**Kick-off: folding armchair with a fabric seat and back**

Our garden-furniture customers keep asking for a spare armchair that serves at the dining table, on the terrace and in a studio, and then goes into a narrow cupboard. We want a folding director's chair with a slung seat and back. Plan for 5,000 a year.

**Size**
- Open, it stands within 560 × 560 mm of floor, however the sitter leans.
- At least 380 mm clear between the arms.
- Seat 420 to 500 mm high, unloaded. The back reaches at least 340 mm above it.
- The arms pass under a table with 720 mm clear beneath.
- Folded, no thicker than 200 mm.
- Mass 5.5 kg at most.

**Use**
- One person opens or folds it without tools, with no more than 80 N of hand force and no loose parts.
- It stays open when carried by the arms.
- The back gives by at least 10° when the sitter leans. The chair must still fold however the last sitter left it.
- It lives with sun, rain and spilt drinks.

**Strength**
- Sitter 110 kg; 25,000 sittings at 1,000 N (home use).
- Without breaking: 1,600 N down on the seat, 560 N rearward on the back, 300 N rearward on its top edge, 750 N down on the middle of an arm, 400 N sideways on an arm.
- It goes to the EN 1022 stability test before sale.

**Money and making**
- Aim for a factory cost of €60. The tooling budget covers two large tools at most, plus small ones.
- We are a furniture maker. Final assembly is by hand at one bench, so keep fitting and adjusting out of it.

# The design

## What the loads and the cupboard ask for

A 110 kg sitter weighs 1,080 N, so the 1,600 N proof load is about 1.5 times that. Each of four legs then carries 400 N. A slung seat also pulls its two supports together. If the loaded cloth leaves each rail 28° below level, its tension is 800 / sin 28° = 1,700 N, or 4.8 N per mm over 356 mm of cloth. That pull has to hold the chair open, not fold it.

Arms 38 mm wide with 424 mm between them make the chair 500 mm wide. The arm tops are at 683 mm, to go under the table.

## Which way it folds

| Choice | Option | Result |
|---|---|---|
| Fold | Front to back | Legs, arm and back upright must pivot on one another, so each side needs several large pieces. Two large tools do not cover them. |
| | **Sideways, on a cross at front and rear** | Each side stays one rigid piece. Chosen. |
| Sides | Welded tube and a panel | Four corners a side is 40,000 welds a year, before any stops or pivots are added: too much labour for a €60 chair. |
| | **One moulding a side** | Leg, arm, panel, stops and back pivot come from one tool. Chosen. |
| Keeping the sides upright | A slider in each leg | A slider beside the rail needs a slot as long as the rail's rise, 179 mm. It must also hold the slider against an inward pull, and that undercut will not leave a tool that opens sideways. |
| | **A link from leg to bar** | Two pins and a flat strip. Chosen. |
| Bars | Steel tube, 30 × 12 × 1.2 | About 0.42 kg each against 0.22. Four add 0.8 kg and use up nearly all of the 0.9 kg left under the mass limit; cut ends also rust outdoors. |
| | **Hollow aluminium** | Chosen. |

## The cross and its over-centre snap

Each bar is pinned low in one leg, at 73 mm, crosses its partner at 270 mm, and carries a seat rail on its top. Open, it lies at 43° to the floor. A link with 109 mm centres joins it to the other leg at 437 mm. Without the links, the sides would flop about their low pins.

Folding turns each bar 38.9° on its leg until the sides close on the rails. The sides then lean out by about 1.5°, and the chair measures 170 mm across the arms.

Near the open end the fixed links force the sides to splay. I estimate that each back post's top moves out 16 mm. Ease in the cloth sleeve takes 5 mm and the plastic side springs the rest, at about 50 N. Pressing the rails down carries the linkage past this point, so it stays open without a catch. The rails then land on ledges in the legs.

On a smooth floor, 400 N at a bar's foot, 222 mm from the crossing, bends the bar there by 89 N·m. The 30 × 12 section has a modulus of about 980 mm³, which gives 91 MPa. Local peaks are estimated at 165 MPa, against 240 at yield.

Two bars and their washer are 25.6 mm thick. The left-hand feet lie in the front half of that and the right-hand feet in the rear half, so legs in line need a 26 mm channel. With 4.5 mm flanges the leg is 35 mm deep.

## Holding the cloth without cutting it

The seat's edge is a sewn loop round a 5 mm rod, in a 6.8 mm keyhole along the rail. The slit is 2.7 mm, so the rod cannot pull through. The cloth turns about 75° over the slit's lip. An R2 lip keeps the pressure near 4.8 / 2 = 2.4 MPa; a sharp one would cut the weave. Short rubber cords close the groove's ends, and a worn seat can be replaced.

The rail spans 376 mm between its bars: 4.8 × 376² / 8 = 85 N·m, over about 590 mm³, is 144 MPa. A tab on each rail runs in the rear leg's channel and stops the seat swaying fore and aft.

## A back that gives, yet never blocks the fold

Fixed posts would be simpler but would not give with the sitter. Each post therefore pivots near mid-height on a zinc hub, which turns 15° in a 32 mm square box behind the arm. The box's walls are the stops.

The rising rails end 408 mm behind the front face, and the upright posts start at 412 mm. A reclined post's foot swings forward into the rails' path, so a torsion spring in each hub sets the back upright when the sitter gets up. The back is nearly balanced, so I give it only 0.34 N·m a side when upright.

The box sits directly behind the rear leg, because any further back would cost stability.

Even so, with the floor contact under the legs alone I estimate tipping at 145 to 150 N with the back taken as upright and about 170 N reclined, where I expect the test to ask about 160. I keep the legs straight so that each bar's foot stays in line with its channel. Instead, a heel moulded behind each rear leg carries the floor contact 36 mm further back, level with the box. With 600 N on the seat, the chair's own 46 N and a push about 740 mm up, that adds 646 × 36 / 740 = 31 N, so the upright back tips at about 176 N. The heel is hollow like the leg, and stays below the foot's rivet so that this can still be set.

## Two large tools, two extrusion dies

| Piece | Material | Process and what it asks |
|---|---|---|
| Sides | PA6-GF30, UV stabilised | Injection moulded, one tool per hand, then conditioned. Draft both ways from the web, every pocket open sideways; rivet holes drilled, since they cross the draw |
| Bars, posts | 6061-T6 | One shared extrusion, sawn; bars drilled and powder coated, posts slotted |
| Rails | 6061-T6 | Own extrusion, sawn and welded to the bars; rounded slit |
| Guides | 5052-H32, 3 mm | Blanked, bent, welded on |
| Links | S355, 3 mm | Pierced and blanked, zinc plated and powder coated |
| Hubs | Zinc | Die cast; cored, drafted, parted round the widest line |
| Plugs | TPE | Moulded, ribs along the draw |
| Springs | 301 stainless, 2 mm wire | Coiled left- and right-handed |
| Slings | Coated polyester | Die cut, hemmed, sewn |
| Rods, retainers | PVC, EPDM | Stock cord, cut |

The side sees about 71 MPa under 560 N on the back. Glass-filled polypropylene breaks at about 80, which is too close. Glass-filled polyamide costs more, but breaks at about 100 once it has taken up normal moisture, and is then about as stiff. The moulder conditions the sides before delivery, because dry ones are half as stiff again and would raise the 50 N of the snap to about 75.

Bought parts are 14 shoulder rivets with steel washers, six nylon washers, and an M6 × 60 screw, lock nut and two washers for each back pivot. A shoulder rivet is set against its own step, so setting it cannot clamp a joint solid. That keeps adjusting off the bench.

## Building it from the cross outwards

1. Weld each rail to two bars and a guide; powder coat.
2. Cross the frames with washers between them and rivet; rivet on the links.
3. Part-fold the cross, slide the seat with its rods into the rails, and press in the retainers.
4. Slide the posts into the back, plug them, and add hubs, springs and screws.
5. Rivet the cross to the left side. Enter the left hub in its box, spring leg first, and swing the post upright to wind the spring.
6. Bring on the right side in the same way, rivet it, then fit the thrust washers and lock nuts.

## Verdict against the brief

| Target | Verdict |
|---|---|
| Floor 560 × 560 | Met: 500 × 455, about 500 deep reclined |
| 380 between arms | Met: 424 |
| Seat 420 to 500; back 340 above it | Met: 467; 387 |
| Arms under 720 | Met: 683 |
| Folded 200 | Met: 170 |
| 5.5 kg | About 4.6 kg estimated, 2.3 of it the sides; to be weighed |
| 80 N by hand; stays open when carried | About 50 N estimated at the posts' tops, with the sides conditioned; to be tested |
| No tools or loose parts | Met |
| Back gives 10° | Met: 15° |
| Folds however it was left | Springs set the back upright; to be tested |
| Sun, rain, spilt drinks | UV-stabilised sides, coated slings, coated or corrosion-resistant metal; to be tested, stains included |
| 1,600 N on seat | 165 of 240 MPa estimated in the bars; at the welds 55 × 1.6 = 88 of about 115, since welding softens 6061-T6; to be tested |
| 560 N on back | To be tested: about 71 MPa in the side against about 100 at break, and narrower when hot. The arms close by about 38 mm |
| 300 N on top of back | Missed until the knit line is shown to clear the pivot box's rear wall: see below |
| 750 N on arm | 16 MPa at most estimated; to be tested |
| 400 N sideways on arm | To be tested: about 31 mm of movement and 1.9% strain, against 3.5% at break |
| 25,000 sittings | Welds at about 55 MPa estimated; to be tested. Not enough for contract use |
| EN 1022 | To be tested: tipping estimated at about 176 N with the back upright, against about 160 |
| €60 | Not costed yet: it needs quotes, and a timed assembly to show that one bench can build 5,000 a year. One-piece sides, the shared extrusion and one hub for both hands serve it |
| Two large tools | Met: the two side moulds |

**Weak spots: the first is a miss, and all stay open until settled before release**
- **The pivot box.** Its corners see an estimated 60 to 68 MPa under 300 N at the top of the back, and a knit line may fall in its rear wall. The polyamide breaks at about 100 MPa, but a knit line may keep only half of that, so the need is missed. The sprue is drawn low on the panel, midway between the legs and 445 mm up. A filling study must show that this keeps the knit line out of that wall and its corners, or the sprue must move. Strength hot and wet has to be tested, and so has the fit of the joints, since polyamide swells a little as it takes up water.
- **Sink marks.** They may show where flanges meet the web. The first mouldings must tell whether longer packing cures them, or the flanges have to be thinned and their strength checked again.
- **Rail welds.** Bars and rails are equally wide, so two sides of each weld are flush seams. Cut samples must prove their penetration; if it falls short, the rail has to be wider than the bar.
- **Seat edges.** They are unhemmed for about the last 40 mm before each rail. The cut needs sealing there against fraying, which is still to be specified.

design.py (build123d, millimetres) builds the pieces and their assembly, and ends with product, the parts list, where each made piece names the folder of its shop programs.

FILE: design.py
"""Side-folding director's armchair: two moulded sides, two welded cross frames, four links and two slings."""
from math import acos, cos, degrees, radians, sin, tan

from build123d import *


# Side frames. Depths run back from the face of the front legs.
HALF_WIDTH, FLANGE_W, FOOT_TAPER, TAPER_Z = 250, 38, 3, 410
WEB_X, WEB, DRAFT = 232.5, 3, 0.6
WALL = 4.5  # the flanges carry the arms and the back; thicker ones would sink and leave voids
RIB = 3  # thinner than the flanges that it crosses, against sink marks
LEG_D, REAR_LEG = 35, 376
RIB_Z, KNEE_Z, ARM_Z, ARM_FRONT = 418, 482, 683, 116
BOX = 32  # the pocket behind the arm
HEEL_H = (20, 55)  # a heel behind each rear leg reaches as far back as the box, against tipping; its height at its end and in the leg
VENT, VENT_LAST, VENT_PITCH, VENT_ROWS = 6, (317, 494), (51, 57.5), (5, 4, 4)
CORNER_R, ROOT_R, EDGE_R = 1, 0.8, 0.5
KNEE_R, SWEEP_R, RIB_R, BOX_R = 12, 20, 3, 3  # blends where the arm's and the back's loads turn a corner
LEDGE, LEDGE_T, LEDGE_H, LEDGE_R = 13, 3.2, 32, 15  # the open stop under each end of a rail, blended into its flange
SPRUE, SPRUE_Z = 6, 445  # a dimple behind the seat's rail, where the sprue is drilled off
LUG_T, LUG_H, LUG_L, LUG_PLAY = 2.6, 18, 16, 0.2  # lugs in the legs' channels guide the bars' feet and the links

# Bars, rails and posts share one outside size. Places on a bar are (along, across) from the crossing.
BAR_W, BAR_T, BAR_R = 30, 12, 1.5
SKIN = 1.8  # wall of both extrusions
FLUTE_W, FLUTE_D = 5, 1.5
BAR_L, BAR_ANGLE, CROSS_Z = 562, 43, 270
FOOT_PIN, LINK_PIN = (-297, 7.5), (173, 5)
FOOT_R = 8  # lets the bar turn in the leg's channel
RAIL_L, RAIL_FRONT = 416, -8
KEYHOLE, KEYHOLE_AT, SLIT, LIP_R = 6.8, 9, 2.7, 2
RETAINER, RETAINER_L, RETAINER_GAP = 7.5, 16, 0.5  # rubber cord squeezed into the keyhole, up to the seat's edges
GUIDE_W, GUIDE_T, GUIDE_R, GUIDE_AT, GUIDE_FOOT, GUIDE_NOSE = 25, 3, 8, 9, 14, 22  # a tab on each rail, behind the seat
LINK_L, LINK_W, LINK_T = 109, 15.5, 3
SCOOP_AT, SCOOP_D, SCOOP_R = 58, 4, 25  # clears the side's swept flange when folded
RELIEF_AT, RELIEF_D, RELIEF_R = 25, 2.5, 15  # clears the rail's corner and its weld when open
FOLD = 38.9  # the turn of a bar on its leg until the sides close on the rails

# Pivots of the linkage
RIVET, RIVET_HEAD, PIVOT_HOLE, LEG_HOLE = 6, 12, 6.3, 6.2
TAIL, TAIL_HOLE, TAIL_WASHER = 4, 4.3, 1  # each rivet is set on a washer that lies on its shoulder
RIVET_PLAY = 0.8  # between the bare pieces; their coats take 0.3 of it
WASHER_BORE, WASHER_D, WASHER = 6.4, 12, 1.6  # between the moving faces

# Slings and back
CLOTH, HEM, SEAM, LAYER = 0.5, 18, 20, 0.6  # LAYER: from middle to middle of two sewn layers
SEAT_D, SEAT_BEND = 356, 20
SWELL, SWELL_R, SWELL_LEAD = 30, 15, 7  # cut 6 full, so that a sitter does not draw the rails up; its wrinkles lie as one swell a side
ROD = 5  # in each loop of the seat
SPREAD, THROAT_R, THROAT = 60, 1, 2  # the loop opens round the rod behind the slit
BACK_H, BACK_Z, POST_X = 370, 482, 197.5
EASE, EASE_BEHIND = 5, 1  # room in each sleeve: the posts spread into it as the fold passes centre
NECK_HOLE, NECK_HOLE_R, CLOTH_HOLE = (35, 23), 6, 10  # in a sleeve, 2 clear of the hub's neck and of the screw
CAP, PLUG_L, PLUG_WALL, PLUG_RIB, PLUG_PITCH = 2, 10, 1.5, 2.4, 12  # ribbed plugs in the posts' ends
PLUG_PLAY, PLUG_GRIP = 0.2, 0.5  # on each side the skirt is clear and its ribs are squeezed

# Pivots of the back
TILT = 15  # from upright to reclined
HUB, HUB_ROOM, HUB_FLOOR, HUB_NOTCH = 31.7, 25.5, 3, 3  # a cup that fills the inner half of the box
BELLY, BELLY_DRAFT = 7, 3  # the cup is widest this far in, and keeps its load off the box's free edge
HUB_DRAFT, CORE_DRAFT, END_PLAY, HUB_PLAY = 0.9, 1.5, 0.15, 0.05
NOSE, NOSE_HOLE = 15, 14.3  # the hub's nose carries the spring, and tapers to turn in the box's web
KEY, KEY_R, KEY_PLAY, KEY_WALL, SHOULDER = (27, 13), 2.5, 0.1, 2.2, 1.5  # the hub's spigot and its slot in the post
SCREW, SCREW_L, SCREW_HOLE, WIDE_D, WIDE_WASHER = 6, 60, 6.4, 22, 2  # M6 pivot
THRUST_D, THRUST_WASHER = 30, 3  # bears on the web beside the box's walls, against the inward pull of the back
WIRE, COIL_R, COIL_PITCH, COIL_TURN = 2, 9.5, 2.6, 1850  # a torsion spring sets the back upright, clear of the rising rails
SPRING_LEGS, COIL_AT, COIL_START, PRELOAD = (11, 17), 4.4, 18.5, 40  # its legs in hub and box, its place, and its wind-up


def on_bar(along, across):
    """The (x, z) of a place on a bar that rises to the right."""
    a = radians(BAR_ANGLE)
    return along * cos(a) - across * sin(a), CROSS_Z + along * sin(a) + across * cos(a)


INNER_X, REAR_FACE = HALF_WIDTH - FLANGE_W, REAR_LEG + LEG_D
CROSSES = (LEG_D / 2, REAR_LEG + LEG_D / 2)  # the middle of the front and of the rear legs
MIDDLE = REAR_FACE / 2
BAR_FOOT = FOOT_PIN[0] - FOOT_R
BAR_TOP = BAR_FOOT + BAR_L
RAIL_AT, RAIL_Y = BAR_TOP + BAR_T / 2, RAIL_FRONT + RAIL_L / 2
CORE_W, CORE_T = BAR_W - 2 * (SKIN + FLUTE_D), BAR_T - 2 * SKIN
PIN_X, LOW_Z = -on_bar(*FOOT_PIN)[0], on_bar(*FOOT_PIN)[1]
LINK_X, LINK_Z = on_bar(*LINK_PIN)
LINK_ANGLE = degrees(acos((PIN_X - LINK_X) / LINK_L))
HIGH_Z = LINK_Z + LINK_L * sin(radians(LINK_ANGLE))
PIVOT_Y, PIVOT_Z = REAR_FACE + BOX / 2, ARM_Z - WALL - BOX / 2
POST_L, KEY_AT = BACK_H - 2 * CAP, PIVOT_Z - BACK_Z - CAP
NECK_L, KEY_L = INNER_X - POST_X - BAR_T / 2, BAR_T - 2 * KEY_PLAY  # the screw draws the post onto the neck's shoulder
HUB_T = WEB_X - WEB / 2 - INNER_X - END_PLAY
COIL_H = COIL_PITCH * COIL_TURN / 360
NOSE_L = HUB_T + WEB + 2 * END_PLAY  # the nut tightens on the nose, and leaves the web free

# The middle line of each sling from its centre outward, as (straight, turn, radius).
HEM_FOLDS = [(1, 180, 1.5 * CLOTH), (HEM, 0, 0)]
EXIT, LOOP_R = 90 - BAR_ANGLE, (ROD + CLOTH) / 2
FLARE = ((LOOP_R + THROAT_R) * cos(radians(SPREAD)) - THROAT_R - LAYER / 2) / sin(radians(SPREAD))
ROD_AT = BAR_W / 2 - THROAT - (LOOP_R + THROAT_R) * sin(radians(SPREAD)) - FLARE * cos(radians(SPREAD))
MOUTH_X, MOUTH_Z = on_bar(RAIL_AT + LAYER / 2, BAR_W / 2 + SWELL_LEAD)
SWELL_RUN = (SWELL_R + SEAT_BEND) * sin(radians(SWELL)) + cos(radians(SWELL))
SWELL_RISE = (SWELL_R + SEAT_BEND) * (1 - cos(radians(SWELL))) + sin(radians(SWELL))
SEAT_Z = MOUTH_Z + SEAT_BEND * (1 - cos(radians(EXIT))) - SWELL_RISE
SEAT_FOLDS = [(MOUTH_X - SEAT_BEND * sin(radians(EXIT)) - SWELL_RUN, SWELL, SWELL_R), (1, -SWELL - EXIT, SEAT_BEND),
              (SWELL_LEAD + THROAT, SPREAD, THROAT_R), (FLARE, -180 - 2 * SPREAD, LOOP_R), (FLARE, SPREAD, THROAT_R),
              (THROAT + SWELL_LEAD, EXIT + SWELL, SEAT_BEND - LAYER), (1, 0, 0)]
SEAT_HEM = SEAT_FOLDS[0][0] - 1
WRAP_R, WIDE_FLAT, NARROW_FLAT = BAR_R + CLOTH / 2, BAR_W - 2 * BAR_R + EASE_BEHIND, BAR_T - 2 * BAR_R + EASE
BACK_FOLDS = [(POST_X + (NARROW_FLAT + EASE) / 2, 90, WRAP_R), (WIDE_FLAT, 90, WRAP_R), (NARROW_FLAT, 90, WRAP_R),
              (WIDE_FLAT - LAYER, -90, WRAP_R), (SEAM, 0, 0)]
BACK_HEM = BACK_FOLDS[0][0] - 1
BACK_Y = PIVOT_Y - (BAR_W + CLOTH) / 2


def side_frame(hand, drilled):
    """One moulding, parted in the middle of its web: legs, panel, armrest and pivot box. It lies with its outer face up."""
    inside, outside = INNER_X - WEB_X, HALF_WIDTH - WEB_X
    box_rear, box_low, reach, low = REAR_FACE + BOX + WALL, ARM_Z - BOX - 2 * WALL, 1 - inside, -2 * WALL
    lean = reach * tan(radians(DRAFT))
    with BuildSketch() as outline:
        with BuildLine():
            Polyline((0, KNEE_Z), (0, low), (LEG_D, low), (LEG_D, RIB_Z), (REAR_LEG, RIB_Z), (REAR_LEG, low), (REAR_FACE, low),
                     (REAR_FACE, box_low), (box_rear, box_low), (box_rear, ARM_Z), (ARM_FRONT, ARM_Z))
            TangentArc((ARM_FRONT, ARM_Z), (0, KNEE_Z), tangent=(0, -1))
        make_face()
    with BuildSketch() as heel:
        Polygon((REAR_FACE - WALL, low), (box_rear, low), (box_rear, HEEL_H[0]), (REAR_FACE - WALL, HEEL_H[1]), align=None)
    with BuildSketch() as pockets:
        add(outline.sketch)
        offset(amount=-WALL, kind=Kind.INTERSECTION)
        with Locations((LEG_D, RIB_Z + RIB)):
            Rectangle(REAR_LEG - LEG_D, WALL, align=Align.MIN)
        with Locations((0, RIB_Z)):
            Rectangle(REAR_FACE, RIB, align=Align.MIN, mode=Mode.SUBTRACT)
        for y, thick in ((LEG_D - WALL, WALL), (REAR_LEG, WALL), (REAR_FACE - WALL, BOX + 2 * WALL)):
            with Locations((y, ARM_Z)):
                Rectangle(thick, 2 * ARM_Z, align=(Align.MIN, Align.MAX), mode=Mode.SUBTRACT)
        add([offset(face, -WALL, kind=Kind.INTERSECTION, mode=Mode.PRIVATE) for face in heel.faces()])
        front = pockets.vertices().filter_by_position(Axis.X, 0, 2 * LEG_D)  # the front leg's flanges take the arm's sideways load
        knee, _, sweep_foot = front.filter_by_position(Axis.Y, HIGH_Z, ARM_Z).sort_by(Axis.X)
        at_rib = front.filter_by_position(Axis.Y, LOW_Z, HIGH_Z)
        others = [v for v in pockets.vertices() if v not in (knee, sweep_foot, *at_rib)]
        for corners, radius in (([knee], KNEE_R), ([sweep_foot], SWEEP_R), (at_rib, RIB_R), (others, CORNER_R)):
            fillet([pockets.vertices().sort_by_distance(corner)[0] for corner in corners], radius)
        with Locations((PIVOT_Y, PIVOT_Z)):
            RectangleRounded(BOX, BOX, BOX_R)
    with BuildPart() as side:
        with BuildSketch() as edge:
            add(outline.sketch)
            add(heel.sketch)
            fillet(edge.vertices(), 2 * CORNER_R)
        extrude(amount=reach, taper=DRAFT)
        mirror(about=Plane.XY)
        with BuildPart(mode=Mode.SUBTRACT) as cores:  # channels and holes, alike from both faces
            with BuildSketch(Plane.XY.offset(-reach)):
                add([offset(face, lean, mode=Mode.PRIVATE) for face in pockets.faces()])
            extrude(amount=reach - WEB / 2, taper=DRAFT)
            fillet(cores.edges().group_by(Axis.Z)[-1], ROOT_R)
            with BuildSketch(Plane.XY.offset(-WEB / 2)):
                with Locations([(VENT_LAST[0] - k * VENT_PITCH[0], VENT_LAST[1] + row * VENT_PITCH[1])
                                for row, count in enumerate(VENT_ROWS) for k in range(count)]):
                    RectangleRounded(VENT, VENT, 1)
            extrude(amount=WEB / 2, taper=3)
            mirror(about=Plane.XY)
        with BuildSketch(Plane.YZ.offset(-1)):  # seen from the front, the legs taper below the panel
            Polygon((low - 1, outside - FOOT_TAPER), (low - 1, inside + FOOT_TAPER), (TAPER_Z, inside), (ARM_Z + 1, inside),
                    (ARM_Z + 1, outside), (TAPER_Z, outside), align=None)
        extrude(amount=box_rear + 2, mode=Mode.INTERSECT)
        fillet([e for f in side.faces() if abs(f.normal_at().Z) > 0.99 and abs(f.center().Z) > WEB for e in f.edges()], EDGE_R)
        with BuildSketch():  # a sole shuts the front leg's inner channel
            with Locations((CROSSES[0], 0)):
                Rectangle(LEG_D - WALL, 2 * RIB)
        extrude(amount=inside + FOOT_TAPER + 2 * EDGE_R, taper=DRAFT)
        with BuildSketch(Plane.YZ.offset(-1)):  # the other channels run out at the floor
            Polygon((0, 0), (lean, reach), (2 * low, reach), (2 * low, -reach), (lean, -reach), align=None)
        extrude(amount=box_rear + 2, mode=Mode.SUBTRACT)
        rail_x, rail_z = on_bar(RAIL_AT, -BAR_W / 2)
        root, tip = inside + EDGE_R, inside - LEDGE
        top, nose = (rail_z + (WEB_X + x - rail_x) * tan(radians(BAR_ANGLE)) for x in (root, tip))
        with BuildPart(mode=Mode.PRIVATE) as ledge:  # sloped like the underside of the rail
            with BuildSketch(Plane.YZ) as profile:
                Polygon((TAPER_Z - LEDGE_H, root), (top - LEDGE_H, root), (nose - WALL, tip), (nose, tip), (top, root), (KNEE_Z, root),
                        (KNEE_Z, 0), (TAPER_Z - LEDGE_H, 0), align=None)
                fillet(profile.vertices().group_by(Axis.Y)[1].sort_by(Axis.X)[1:3], LEDGE_R)
            extrude(amount=LEDGE_T, both=True)
            with BuildSketch(Plane.XY.offset(root)):
                Rectangle(LEDGE_T, 2 * ARM_Z)
            extrude(amount=-2 * LEDGE, taper=DRAFT, mode=Mode.INTERSECT)
        with Locations((LEG_D - WALL / 2, 0), (REAR_LEG + WALL / 2, 0)):
            add(ledge.part)
        near, far = WASHER / 2 - LUG_PLAY - LUG_T / 2, WASHER / 2 + LUG_PLAY + LUG_T / 2
        lugs = [(y + hand * at, z) for y in CROSSES for at, z in ((near, LOW_Z), (near, HIGH_Z), (far + LINK_T, HIGH_Z))]
        with BuildSketch(Plane.XY.offset(-WEB / 2)):  # a link runs between two lugs, a bar's foot between a lug and a flange
            with Locations(*lugs):
                RectangleRounded(LUG_T, LUG_H, CORNER_R)
        extrude(amount=-LUG_L, taper=DRAFT)
        with Locations((PIVOT_Y, PIVOT_Z)):
            Hole(NOSE_HOLE / 2, WEB)
        if drilled:
            with Locations([(y, z, PIN_X - WEB_X) for y in CROSSES for z in (LOW_Z, HIGH_Z)]):
                Cylinder(LEG_HOLE / 2, LEG_D + 2, rotation=(0, 90, 0), mode=Mode.SUBTRACT)
            with Locations((MIDDLE, SPRUE_Z, -WEB / 2)):
                Cone(SPRUE / 2, 0, 0.3 * SPRUE, align=(Align.CENTER, Align.CENTER, Align.MIN), mode=Mode.SUBTRACT)
    return side.part


def make_right_side(drilled=True):
    return side_frame(1, drilled)


def make_left_side(drilled=True):
    return mirror(side_frame(-1, drilled), Plane.XY)


def bar_section():
    """The hollow extrusion of bars and posts, with a flute in each narrow face."""
    with BuildSketch() as section:
        RectangleRounded(BAR_W, BAR_T, BAR_R)
        with GridLocations(BAR_W, 0, 2, 1):
            RectangleRounded(2 * FLUTE_D, FLUTE_W, 1, mode=Mode.SUBTRACT)
        fillet([v for v in section.vertices() if abs(v.X) > BAR_W / 2 - 0.1 and abs(v.Y) < FLUTE_W / 2 + 0.1], 0.4)
        RectangleRounded(CORE_W, CORE_T, 1, mode=Mode.SUBTRACT)
    return section.sketch


def make_bar():
    with BuildPart() as bar:
        with BuildSketch(Plane.YZ.offset(BAR_FOOT)):
            add(bar_section())
        extrude(amount=BAR_L)
        with BuildSketch():  # the rounded foot
            with Locations((BAR_FOOT + FOOT_R, BAR_W / 2 - FOOT_R)):
                Rectangle(FOOT_R, FOOT_R, align=(Align.MAX, Align.MIN))
                Circle(FOOT_R, mode=Mode.SUBTRACT)
        extrude(amount=BAR_T, both=True, mode=Mode.SUBTRACT)
        with Locations(FOOT_PIN, (0, 0), LINK_PIN):
            Hole(PIVOT_HOLE / 2)
    return bar.part


def rail_section():
    """A keyhole for the seat's loop, over two chambers."""
    chamber = (BAR_W / 2 + KEYHOLE_AT - KEYHOLE / 2 - 3 * SKIN) / 2
    with BuildSketch() as section:
        RectangleRounded(BAR_T, BAR_W, BAR_R)
        with Locations((0, KEYHOLE_AT)):
            Circle(KEYHOLE / 2, mode=Mode.SUBTRACT)
            Rectangle(SLIT, BAR_W, align=(Align.CENTER, Align.MIN), mode=Mode.SUBTRACT)
        for level, radius in ((-2, EDGE_R), (-1, LIP_R)):  # the slit's neck, and its lips, which the loaded seat wraps
            fillet(section.vertices().filter_by_position(Axis.X, -SLIT, SLIT).group_by(Axis.Y)[level], radius)
        with Locations([(0, -BAR_W / 2 + SKIN + chamber / 2 + k * (chamber + SKIN)) for k in range(2)]):
            RectangleRounded(CORE_T, chamber, 2.5, mode=Mode.SUBTRACT)
    return section.sketch


def make_rail():
    """Its z points to the front."""
    with BuildPart() as rail:
        extrude(rail_section(), RAIL_L / 2, both=True)
    return rail.part


def make_guide():
    """Its foot is welded on the rail; its nose enters the rear leg's channel, and keeps the seat from swaying fore and aft."""
    with BuildPart() as guide:
        with BuildSketch(Plane.XZ):
            add(folded([(GUIDE_FOOT, EXIT, 1.5 * GUIDE_T), (GUIDE_NOSE, 0, 0)], GUIDE_T))
        extrude(amount=GUIDE_W / 2, both=True)
        fillet(guide.faces().sort_by(Axis.Z)[-1].edges().sort_by(SortBy.LENGTH)[:2], GUIDE_R)
    return guide.part


def make_link():
    with BuildPart() as link:
        with BuildSketch() as plate:
            SlotCenterPoint((LINK_L / 2, 0), (0, 0), LINK_W)
            for at, depth, radius in ((SCOOP_AT, SCOOP_D, SCOOP_R), (RELIEF_AT, RELIEF_D, RELIEF_R)):
                with Locations((at, LINK_W / 2 - depth + radius)):
                    Circle(radius, mode=Mode.SUBTRACT)
            fillet([v for v in plate.vertices() if 1 < v.X < LINK_L - 1], RELIEF_R)
            with Locations((0, 0), (LINK_L, 0)):
                Circle(PIVOT_HOLE / 2, mode=Mode.SUBTRACT)
        extrude(amount=LINK_T / 2, both=True)
    return link.part


def make_post():
    with BuildPart() as post:
        with BuildSketch(Plane.YZ):
            add(bar_section())
        extrude(amount=POST_L)
        with BuildSketch():  # the slot lies aslant by half the tilt, so that one hub serves both sides
            with Locations((KEY_AT, 0)):
                RectangleRounded(*KEY, KEY_R, rotation=-TILT / 2)
        extrude(amount=BAR_T, both=True, mode=Mode.SUBTRACT)
    return post.part


def make_plug():
    wide, thick = CORE_W - 2 * PLUG_PLAY, CORE_T - 2 * PLUG_PLAY
    with BuildPart() as plug:
        with BuildSketch():
            RectangleRounded(BAR_W, BAR_T, BAR_R)
        extrude(amount=CAP, taper=3)
        fillet(plug.edges().group_by(Axis.Z)[-1], EDGE_R)
        with BuildSketch():
            RectangleRounded(wide, thick, 1.2)
        extrude(amount=-PLUG_L, taper=1)
        with BuildSketch():  # crush ribs in the line of draw, which fade toward the tip
            proud = 2 * PLUG_GRIP - PLUG_RIB
            with GridLocations(PLUG_PITCH, CORE_T + proud, 2, 2):
                Circle(PLUG_RIB / 2)
            with GridLocations(CORE_W + proud, 0, 2, 1):
                Circle(PLUG_RIB / 2)
        extrude(amount=1 - PLUG_L, taper=3)
        with BuildSketch(Plane.XY.offset(-PLUG_L)):
            RectangleRounded(wide - 2 * PLUG_WALL, thick - 2 * PLUG_WALL, 1)
        extrude(amount=PLUG_L, taper=1, mode=Mode.SUBTRACT)
        fillet([e for e in plug.edges(Select.LAST) if abs(e.center().Z) < 0.1], EDGE_R)
    return plug.part

def make_hub():
    """The cup turns in the side's box until four flats lie on its walls, upright or reclined. Its z points outward, its x down."""
    pocket = BOX + 2 * ((WEB_X - INNER_X - BELLY) * tan(radians(DRAFT)) - HUB_PLAY)
    with BuildPart() as hub:
        for length, draft in ((-BELLY, BELLY_DRAFT), (HUB_T - BELLY, HUB_DRAFT)):
            with BuildSketch(Plane.XY.offset(BELLY)):
                Rectangle(HUB, HUB)
                for turn in (-TILT / 2, TILT / 2):
                    Rectangle(pocket, pocket, rotation=turn, mode=Mode.INTERSECT)
            extrude(amount=length, taper=draft)
        chamfer(hub.edges().group_by(Axis.Z)[-1], ROOT_R)
        with Locations((0, 0, HUB_T)):  # the spring's leg leaves over the upper half of the rim
            Box(BOX, BOX, HUB_NOTCH, align=(Align.MAX, Align.CENTER, Align.MAX), mode=Mode.SUBTRACT)
        with BuildSketch(Plane.XY.offset(HUB_T)):
            RectangleRounded(HUB_ROOM, HUB_ROOM, 3)
        extrude(amount=HUB_FLOOR - HUB_T, taper=CORE_DRAFT, mode=Mode.SUBTRACT)
        with BuildSketch(Plane.XY.offset(HUB_FLOOR)):
            Circle(NOSE / 2)
        extrude(amount=NOSE_L - HUB_FLOOR, taper=CORE_DRAFT)
        fillet(hub.edges().filter_by_position(Axis.Z, HUB_FLOOR - 0.1, HUB_FLOOR + 0.1), EDGE_R)
        for start, length, grown in ((0, NECK_L, SHOULDER), (NECK_L, KEY_L, -KEY_PLAY / 2)):  # neck and spigot
            with BuildSketch(Plane.XY.offset(-start)):
                RectangleRounded(KEY[0] + 2 * grown, KEY[1] + 2 * grown, KEY_R + grown)
            extrude(amount=-length, taper=HUB_DRAFT)
        with BuildSketch(Plane.XY.offset(-NECK_L - KEY_L)):
            RectangleRounded(KEY[0] - 2 * KEY_WALL, KEY[1] - 2 * KEY_WALL, 2)
        extrude(amount=NECK_L + KEY_L, taper=CORE_DRAFT, mode=Mode.SUBTRACT)
        fillet(hub.edges(Select.LAST).group_by(Axis.Z)[-1], EDGE_R)
        fillet(hub.faces().filter_by_position(Axis.Z, -0.1, 0.1).sort_by(SortBy.AREA)[-1].inner_wires()[0].edges(), 0.3)
        with BuildSketch():
            Circle(SCREW_HOLE / 2)
        extrude(amount=NOSE_L, taper=-HUB_DRAFT, mode=Mode.SUBTRACT)
    return hub.part

def torsion_spring(hand):
    """A coil about z that starts on +x. Its first leg bears in the hub, and its last on a wall of the box."""
    coil = Helix(COIL_PITCH, COIL_H, COIL_R, lefthand=hand < 0)
    with BuildPart() as spring:
        with BuildSketch(Plane(coil @ 0, z_dir=(0, hand, 0))):
            Circle(WIRE / 2)
        sweep(path=coil, is_frenet=True)
        for end, leg in zip(spring.faces().filter_by(GeomType.PLANE).sort_by(Axis.Z), SPRING_LEGS):
            extrude(end, leg)
    return spring.part


def make_right_spring():
    return torsion_spring(1)


def make_left_spring():
    return torsion_spring(-1)


def folded(folds, thickness=CLOTH):
    """The section of a cloth or sheet that starts along +x and follows its folds."""
    with BuildSketch() as section:
        with BuildLine():
            at, way = Vector(0, 0), Vector(1, 0)
            for straight, turn, radius in folds:
                edge = Line(at, at + way * straight)
                if turn:
                    edge = JernArc(edge @ 1, way, radius, turn)
                at, way = edge @ 1, edge % 1
        trace(line_width=thickness)
    return section.sketch


def sling(folds, depth, hem):
    """A cloth in the XY plane, with a loop along each side and a hem turned under along the other two edges."""
    with BuildPart() as cloth:
        with BuildSketch(Plane.XZ):
            add(folded(folds))
            mirror(about=Plane.YZ)
        extrude(amount=depth / 2, both=True)
        with BuildSketch(*[Plane((0, s * depth / 2, 0), x_dir=(0, s, 0), z_dir=(-s, 0, 0)) for s in (-1, 1)]):
            add(folded(HEM_FOLDS))
        extrude(amount=hem, both=True)
    return cloth.part


def make_seat():
    return sling(SEAT_FOLDS, SEAT_D, SEAT_HEM)


def make_back():
    """Lies with its sleeves upward. A hub's neck passes freely through the outer wall of each; a washer clamps the inner wall."""
    with BuildPart() as back:
        add(sling(BACK_FOLDS, BACK_H, BACK_HEM))
        for s in (-1, 1):
            axis = Plane((s * POST_X, BACK_Z + BACK_H / 2 - PIVOT_Z, PIVOT_Y - BACK_Y), x_dir=(0, 1, 0), z_dir=(s, 0, 0))
            with BuildSketch(axis):
                RectangleRounded(*NECK_HOLE, NECK_HOLE_R)
            extrude(amount=BAR_T + EASE, mode=Mode.SUBTRACT)
            with BuildSketch(axis):
                Circle(CLOTH_HOLE / 2)
            extrude(amount=-BAR_T, mode=Mode.SUBTRACT)
    return back.part


def make_rod():
    with BuildPart() as rod:
        Cylinder(ROD / 2, SEAT_D)
    return rod.part


def make_ring(bore, outside, length):
    """A washer, standing on z = 0."""
    with BuildPart() as ring:
        with BuildSketch():
            Circle(outside / 2)
            Circle(bore / 2, mode=Mode.SUBTRACT)
        extrude(amount=length)
    return ring.part


def make_rivet(grip):
    """A truss-head shoulder rivet. Its hollow tail is rolled over a washer on the shoulder, so setting squeezes nothing else."""
    crown, rim, bore, roll, end = 2, 0.5, 1.4, 1, -grip - TAIL_WASHER
    with BuildPart() as rivet:
        with BuildSketch(Plane.XZ):
            with BuildLine():
                Polyline((RIVET_HEAD / 2, rim), (RIVET_HEAD / 2, 0), (RIVET / 2, 0), (RIVET / 2, -grip), (TAIL / 2, -grip),
                         (TAIL / 2, end), (bore + 2 * roll, end))
                CenterArc((bore + roll, end), roll, 180, 180)
                Polyline((bore, end), (bore, -grip), (0, roll - grip), (0, crown))
                TangentArc((0, crown), (RIVET_HEAD / 2, rim), tangent=(1, 0))
            make_face()
        revolve(axis=Axis.Z)
    return rivet.part


def make_screw():
    """ISO 7380 button head."""
    with BuildPart() as screw:
        Cylinder(5.25, 3.3, align=(Align.CENTER, Align.CENTER, Align.MIN))
        fillet(screw.edges().sort_by(Axis.Z)[-1], 2.8)
        Cylinder(SCREW / 2, SCREW_L, align=(Align.CENTER, Align.CENTER, Align.MAX))
        with BuildSketch(Plane.XY.offset(3.3)):
            RegularPolygon(2, 6, major_radius=False)
        extrude(amount=-2, mode=Mode.SUBTRACT)
    return screw.part


def make_nut():
    """ISO 7040 lock nut."""
    with BuildPart() as nut:
        with BuildSketch():
            RegularPolygon(5, 6, major_radius=False)
        extrude(amount=5.2)
        Cylinder(4.7, 7, align=(Align.CENTER, Align.CENTER, Align.MIN))
        Hole(SCREW / 2)
    return nut.part


def make_retainer():
    with BuildPart() as cord:
        Cylinder(RETAINER / 2, RETAINER_L)
    return cord.part


if __name__ == "__main__":
    SIDES = (-1, 1)  # left, right
    CORNERS = [(s, y) for s in SIDES for y in CROSSES]
    LEG_PINS = [(s, y, z) for s, y in CORNERS for z in (LOW_Z, HIGH_Z)]
    BAR_Y, LINK_Y = (BAR_T + WASHER) / 2, (LINK_T + WASHER) / 2
    GRIPS = {"Leg": LEG_D, "Cross": 2 * BAR_T + WASHER + RIVET_PLAY, "Link": BAR_T + WASHER + LINK_T + RIVET_PLAY}
    HEADS = {"Leg": [(s * PIN_X, y - LEG_D / 2, z) for s, y, z in LEG_PINS],
             "Cross": [(0, y - WASHER / 2 - BAR_T, CROSS_Z) for y in CROSSES],
             "Link": [(s * LINK_X, y - WASHER / 2 - (BAR_T if s > 0 else LINK_T), LINK_Z) for s, y in CORNERS]}
    FORWARD = Rot(90, 0, 0)  # a piece's z points to the front

    def hand(s):
        return Rot(0, 0, 90 - 90 * s)

    def brace(s, y):
        return Pos(0, y, CROSS_Z) * hand(s) * Rot(0, -BAR_ANGLE, 0) * FORWARD

    def on_rail(s, y, across=0):
        """In the middle plane of a rail, z to the front."""
        x, z = on_bar(RAIL_AT, across)
        return Pos(s * x, y, z) * Rot(0, -s * BAR_ANGLE, 0) * FORWARD

    def pivot(s, x):
        """On the axis of the back, z outward and x down."""
        return Pos(s * x, PIVOT_Y, PIVOT_Z) * hand(s) * Rot(0, 90, 0)

    def upright(s):
        """On a post's lower end, x upward."""
        return Pos(s * POST_X, PIVOT_Y, BACK_Z + CAP) * Rot(0, -90, 0)

    def in_hub(s):
        """Where the coil of a spring starts."""
        return pivot(s, INNER_X + COIL_AT) * Rot(0, 0, s * COIL_START)

    bar, rail, guide, link, rod = make_bar(), make_rail(), make_guide(), make_link(), make_rod()
    post, plug, hub, screw, nut, retainer = make_post(), make_plug(), make_hub(), make_screw(), make_nut(), make_retainer()
    leg_rivet, cross_rivet, link_rivet = (make_rivet(grip) for grip in GRIPS.values())
    washer, tail_washer = make_ring(WASHER_BORE, WASHER_D, WASHER), make_ring(TAIL_HOLE, WASHER_D, TAIL_WASHER)
    wide_washer, thrust_washer = make_ring(6.6, WIDE_D, WIDE_WASHER), make_ring(WASHER_BORE, THRUST_D, THRUST_WASHER)
    head_x, nose_x = POST_X - BAR_T / 2 - CLOTH - WIDE_WASHER, INNER_X + NOSE_L

    assembly = Compound(children=[
        Location(Plane.YZ.offset(-WEB_X)) * make_left_side(),  # Left side-1
        Location(Plane.YZ.offset(WEB_X)) * make_right_side(),  # Right side-1
        *[brace(s, y - s * BAR_Y) * bar for s, y in CORNERS],  # Bar
        *[on_rail(s, RAIL_Y) * rail for s in SIDES],  # Rail
        *[brace(s, CROSSES[1]) * Pos(RAIL_AT + (BAR_T + GUIDE_T) / 2, GUIDE_AT, 0) * Rot(-90, 90, 0) * guide for s in SIDES],  # Guide
        *[Pos(s * PIN_X, y + s * LINK_Y, HIGH_Z) * hand(-s) * Rot(0, LINK_ANGLE, 0) * FORWARD * link for s, y in CORNERS],  # Link
        *[Pos(at) * FORWARD * leg_rivet for at in HEADS["Leg"]],  # Leg rivet
        *[Pos(at) * FORWARD * cross_rivet for at in HEADS["Cross"]],  # Cross rivet
        *[Pos(at) * FORWARD * link_rivet for at in HEADS["Link"]],  # Link rivet
        *[Pos(x, y + GRIPS[kind] + TAIL_WASHER, z) * FORWARD * tail_washer for kind in HEADS for x, y, z in HEADS[kind]],  # Rivet washer
        *[Pos(s * LINK_X, y + WASHER / 2, LINK_Z) * FORWARD * washer for s, y in CORNERS],  # Link washer
        *[Pos(0, y + WASHER / 2, CROSS_Z) * FORWARD * washer for y in CROSSES],  # Cross washer
        Pos(0, MIDDLE, SEAT_Z) * make_seat(),  # Seat-1
        *[on_rail(s, MIDDLE, ROD_AT) * rod for s in SIDES],  # Rod
        *[on_rail(s, MIDDLE + end * ((SEAT_D + RETAINER_L) / 2 + RETAINER_GAP), KEYHOLE_AT) * retainer for s in SIDES for end in (-1, 1)],  # Retainer
        Pos(0, BACK_Y, BACK_Z + BACK_H / 2) * Rot(-90, 0, 0) * make_back(),  # Back-1
        *[upright(s) * post for s in SIDES],  # Post
        *[upright(s) * Pos(x, 0, 0) * Rot(0, a, 90) * plug for s in SIDES for x, a in ((0, -90), (POST_L, 90))],  # Plug
        *[pivot(s, INNER_X) * Rot(0, 0, s * TILT / 2) * hub for s in SIDES],  # Hub
        in_hub(-1) * make_left_spring(),  # Left spring-1
        in_hub(1) * make_right_spring(),  # Right spring-1
        *[pivot(s, head_x) * Rot(180, 0, 0) * screw for s in SIDES],  # Pivot screw
        *[pivot(s, head_x) * wide_washer for s in SIDES],  # Wide washer
        *[pivot(s, nose_x) * thrust_washer for s in SIDES],  # Thrust washer
        *[pivot(s, nose_x + THRUST_WASHER) * nut for s in SIDES],  # Lock nut
    ])

    def copies(name, *numbers):
        return [f"{name}-{n}" for n in numbers]

    def put(names, way, travel):
        return {"put": names, "from": way, "travel": travel}

    def hinge(name, on, moves, at, **more):
        return {"name": name, "type": "hinge", "on": on, "moves": moves, "at": at, "axis": FRONT, **more}

    def spring_tip(s, end):
        leg = Rot(0, 0, s * end * COIL_TURN) * Pos(COIL_R, s * (2 * end - 1) * SPRING_LEGS[end], end * COIL_H)
        return list((in_hub(s) * leg).position)

    FRONT, REAR, LEFT, RIGHT, UP, DOWN = [0, -1, 0], [0, 1, 0], [-1, 0, 0], [1, 0, 0], [0, 0, 1], [0, 0, -1]
    HAND = {-1: "left", 1: "right"}
    PAINT, PLASTIC, WEAVE = "#8f8273 paint", "#8f8273 plastic", "#ad9c8f fabric"
    STAINLESS = {"material": "stainless steel 304", "finish": "stainless steel"}
    BLACK_STAINLESS = {**STAINLESS, "finish": "blackened steel"}
    NYLON = {"material": "PA6", "finish": "#3a342e plastic"}
    RIVETS = [f"{kind} rivet-{n + 1}" for kind in HEADS for n in range(len(HEADS[kind]))]

    product = {
        "name": "Folding director's armchair",
        "yearly": 5000,
        "pieces": {
            # the sides' compound is UV stabilised, and the slings are a coated polyester weave
            "Left side": {"folder": "left_side", "material": "PA6-GF30", "finish": PLASTIC},
            "Right side": {"folder": "right_side", "material": "PA6-GF30", "finish": PLASTIC},
            "Seat": {"folder": "seat", "material": "fabric", "finish": WEAVE},
            "Back": {"folder": "back", "material": "fabric", "finish": WEAVE},
            "Bar": {"folder": "bar", "material": "aluminium 6061-T6", "finish": PAINT},
            "Rail": {"folder": "rail", "material": "aluminium 6061-T6", "finish": PAINT},
            "Guide": {"folder": "guide", "material": "aluminium 5052-H32", "finish": PAINT},
            "Link": {"folder": "link", "material": "structural steel S355", "finish": PAINT},
            "Rod": {"folder": "rod", "material": "PVC", "finish": "black plastic"},
            "Post": {"folder": "post", "material": "aluminium 6061-T6", "finish": "aluminium"},
            "Plug": {"folder": "plug", "material": "TPE", "finish": PLASTIC},
            "Hub": {"folder": "hub", "material": "zinc", "finish": "zinc"},
            "Left spring": {"folder": "left_spring", "material": "stainless spring steel 301", "finish": "stainless steel"},
            "Right spring": {"folder": "right_spring", "material": "stainless spring steel 301", "finish": "stainless steel"},
            "Retainer": {"folder": "retainer", "material": "rubber EPDM", "finish": "black rubber"},
            **{f"{kind} rivet": {"bought": f"semi-tubular shoulder rivet {RIVET} x {grip:g}, tail {TAIL}", "set": True, **BLACK_STAINLESS}
               for kind, grip in GRIPS.items()},
            "Rivet washer": {"bought": "wide washer ISO 7093 4.3 x 12 x 1", **STAINLESS},
            "Link washer": {"bought": "NYLON M6", **NYLON},
            "Cross washer": {"bought": "NYLON M6", **NYLON},
            "Pivot screw": {"bought": "ISO7380 M6x60", **STAINLESS},
            "Wide washer": {"bought": "wide washer ISO 7094 6.6 x 22 x 2", **STAINLESS},
            "Thrust washer": {"bought": "thick fender washer 6.4 x 30 x 3", **BLACK_STAINLESS},
            "Lock nut": {"bought": "ISO7040 M6", **STAINLESS},
        },
        "bodies": {
            "left side": ["Left side-1", "Left spring-1"],
            "right side": ["Right side-1", "Right spring-1", *copies("Leg rivet", 5, 6, 7, 8), *copies("Rivet washer", 5, 6, 7, 8)],
            "left frame": ["Rail-1", "Guide-1", "Rod-1", *copies("Rivet washer", 11, 12),
                           *[c for name in ("Bar", "Link rivet", "Link washer", "Retainer") for c in copies(name, 1, 2)]],
            "right frame": ["Rail-2", "Guide-2", "Rod-2", "Seat-1", *copies("Rivet washer", 9, 10, 13, 14),
                            *copies("Cross rivet", 1, 2), *copies("Cross washer", 1, 2),
                            *[c for name in ("Bar", "Link rivet", "Link washer", "Retainer") for c in copies(name, 3, 4)]],
            **{f"link {n}": [f"Link-{n}"] for n in (1, 2, 3, 4)},
            **{f"{HAND[s]} post": [*[f"{name}-{n}" for name in ("Post", "Hub", "Pivot screw", "Wide washer", "Thrust washer", "Lock nut")],
                                   *copies("Plug", 2 * n - 1, 2 * n), *["Back-1"] * (s < 0)]
               for n, s in enumerate(SIDES, 1)},
        },
        "joins": [
            *[[f"Bar-{n}", f"Rail-{(n + 1) // 2}", "weld"] for n in (1, 2, 3, 4)],  # TIG fillets
            *[[f"Guide-{n}", f"Rail-{n}", "weld"] for n in (1, 2)],
            *[[f"Plug-{n}", f"Post-{(n + 1) // 2}", "press"] for n in (1, 2, 3, 4)],
            *[[f"Retainer-{n}", f"Rail-{(n + 1) // 2}", "press"] for n in (1, 2, 3, 4)],
            *[[rivet, f"Rivet washer-{n}", "stake"] for n, rivet in enumerate(RIVETS, 1)],
        ],
        "joints": [
            hinge("fold", "left side", "right frame", [-PIN_X, CROSSES[0], LOW_Z], range=[0, FOLD], lifted=True, holds_by="hand"),
            hinge("crossing", "right frame", "left frame", [0, CROSSES[0], CROSS_Z]),
            hinge("right foot", "left frame", "right side", [PIN_X, CROSSES[0], LOW_Z]),
            *[hinge(f"link {n}", f"{HAND[s]} side", f"link {n}", [s * PIN_X, y, HIGH_Z]) for n, (s, y) in enumerate(CORNERS, 1)],
            *[hinge(f"{HAND[s]} tilt", f"{HAND[s]} side", f"{HAND[s]} post", [s * WEB_X, PIVOT_Y, PIVOT_Z], axis=LEFT, range=[0, TILT])
              for s in SIDES],
        ],
        "loops": [{"between": [f"link {n}", f"{HAND[s]} frame"], "at": [s * LINK_X, y, LINK_Z], "axis": FRONT} for n, (s, y) in enumerate(CORNERS, 1)],
        "stops": [
            {"joint": "fold", "at": 0, "between": ["Rail-1", "Left side-1"]},
            {"joint": "fold", "at": FOLD, "between": ["Rail-2", "Right side-1"]},
            *[{"joint": f"{HAND[s]} tilt", "at": at, "between": [f"Hub-{n}", f"{HAND[s].title()} side-1"]}
              for n, s in enumerate(SIDES, 1) for at in (0, TILT)],
        ],
        "springs": [{"copy": f"{HAND[s].title()} spring-1", "from": [f"{HAND[s]} post", spring_tip(s, 0)], "to": [f"{HAND[s]} side", spring_tip(s, 1)]}
                    for s in SIDES],
        "slings": [["Seat-1", "left frame", "right frame"], ["Back-1", "left post", "right post"]],
        "order": [
            *[{"group": f"{HAND[s]} frame", "steps": [
                {"put": [f"Rail-{n}"]}, put(copies("Bar", 2 * n - 1, 2 * n), DOWN, 40), put([f"Guide-{n}"], UP, 30)]} for n, s in enumerate(SIDES, 1)],
            {"group": "seat", "steps": [{"put": ["Seat-1"]}, put(copies("Rod", 1, 2), FRONT, SEAT_D + 5)]},
            {"group": "cross", "steps": [
                {"put": ["@right frame"]},
                put(copies("Cross washer", 1, 2), REAR, 10),
                put(["@left frame"], [-1, 0, 1], BAR_L),
                put(copies("Rivet washer", 9, 10), REAR, 10), put(copies("Cross rivet", 1, 2), FRONT, 40),
                put(copies("Link washer", 1, 2, 3, 4), DOWN, 40),
                put(copies("Link", 1, 2), LEFT, 140), put(copies("Link", 3, 4), RIGHT, 140),
                put(copies("Rivet washer", 11, 12, 13, 14), REAR, 10), put(copies("Link rivet", 1, 2, 3, 4), FRONT, 30),
                put(["@seat"], FRONT, RAIL_L),  # the cross is part folded for this, so that the cloth is slack
                put(copies("Retainer", 1, 3), FRONT, 40), put(copies("Retainer", 2, 4), REAR, 40)]},
            {"group": "back", "steps": [
                {"put": ["Back-1"]}, put(copies("Post", 1, 2), UP, BACK_H + 5),
                put(copies("Plug", 1, 3), DOWN, 15), put(copies("Plug", 2, 4), UP, 15),
                *[step for n, s in enumerate(SIDES, 1) for step in (
                    put([f"Hub-{n}"], [s, 0, 0], 30), put([f"{HAND[s].title()} spring-1"], [s, 0, 0], 30),
                    put([f"Wide washer-{n}"], [-s, 0, 0], 10), put([f"Pivot screw-{n}"], [-s, 0, 0], 60))]]},
            {"put": ["Left side-1"]},
            put(["@cross"], RIGHT, 60),
            put(["Rivet washer-1"], LEFT, 50), put(["Rivet washer-2"], [1, 0, 3], 300), put(copies("Rivet washer", 3, 4), REAR, 50),
            put(copies("Leg rivet", 1, 2, 3, 4), FRONT, 45),
            put(["@back"], RIGHT, 50),  # each spring's leg enters its box first, and is wound by swinging the post upright
            put(["Right side-1"], RIGHT, 60),
            put(["Rivet washer-5"], RIGHT, 50), put(["Rivet washer-6"], [-1, 0, 3], 300), put(copies("Rivet washer", 7, 8), REAR, 50),
            put(copies("Leg rivet", 5, 6, 7, 8), FRONT, 45),
            *[put([name], [s, 0, 0], 25) for n, s in enumerate(SIDES, 1) for name in (f"Thrust washer-{n}", f"Lock nut-{n}")],
        ],
        "show": [
            {"move": {"left tilt": 14, "right tilt": 14}, "seconds": 0.8}, {"move": {"left tilt": 0, "right tilt": 0}, "seconds": 0.8},
            {"move": {"fold": FOLD}, "seconds": 2.2}, {"move": {"fold": 0}, "seconds": 2.2},
        ],
        "carries": [{"on": ["Seat-1"], "newtons": 1100}],
        "spec": {"size": [500, 470, 850], "loads": [
            {"on": "Seat-1", "newtons": 1600, "way": DOWN},
            {"on": "Back-1", "newtons": 560, "way": REAR},
            {"joint": "right tilt", "newton_metres": 28},  # half of 300 N on the top of the back
            {"on": "Right side-1", "newtons": 750, "way": DOWN, "at": [WEB_X, MIDDLE, ARM_Z]}]},
    }
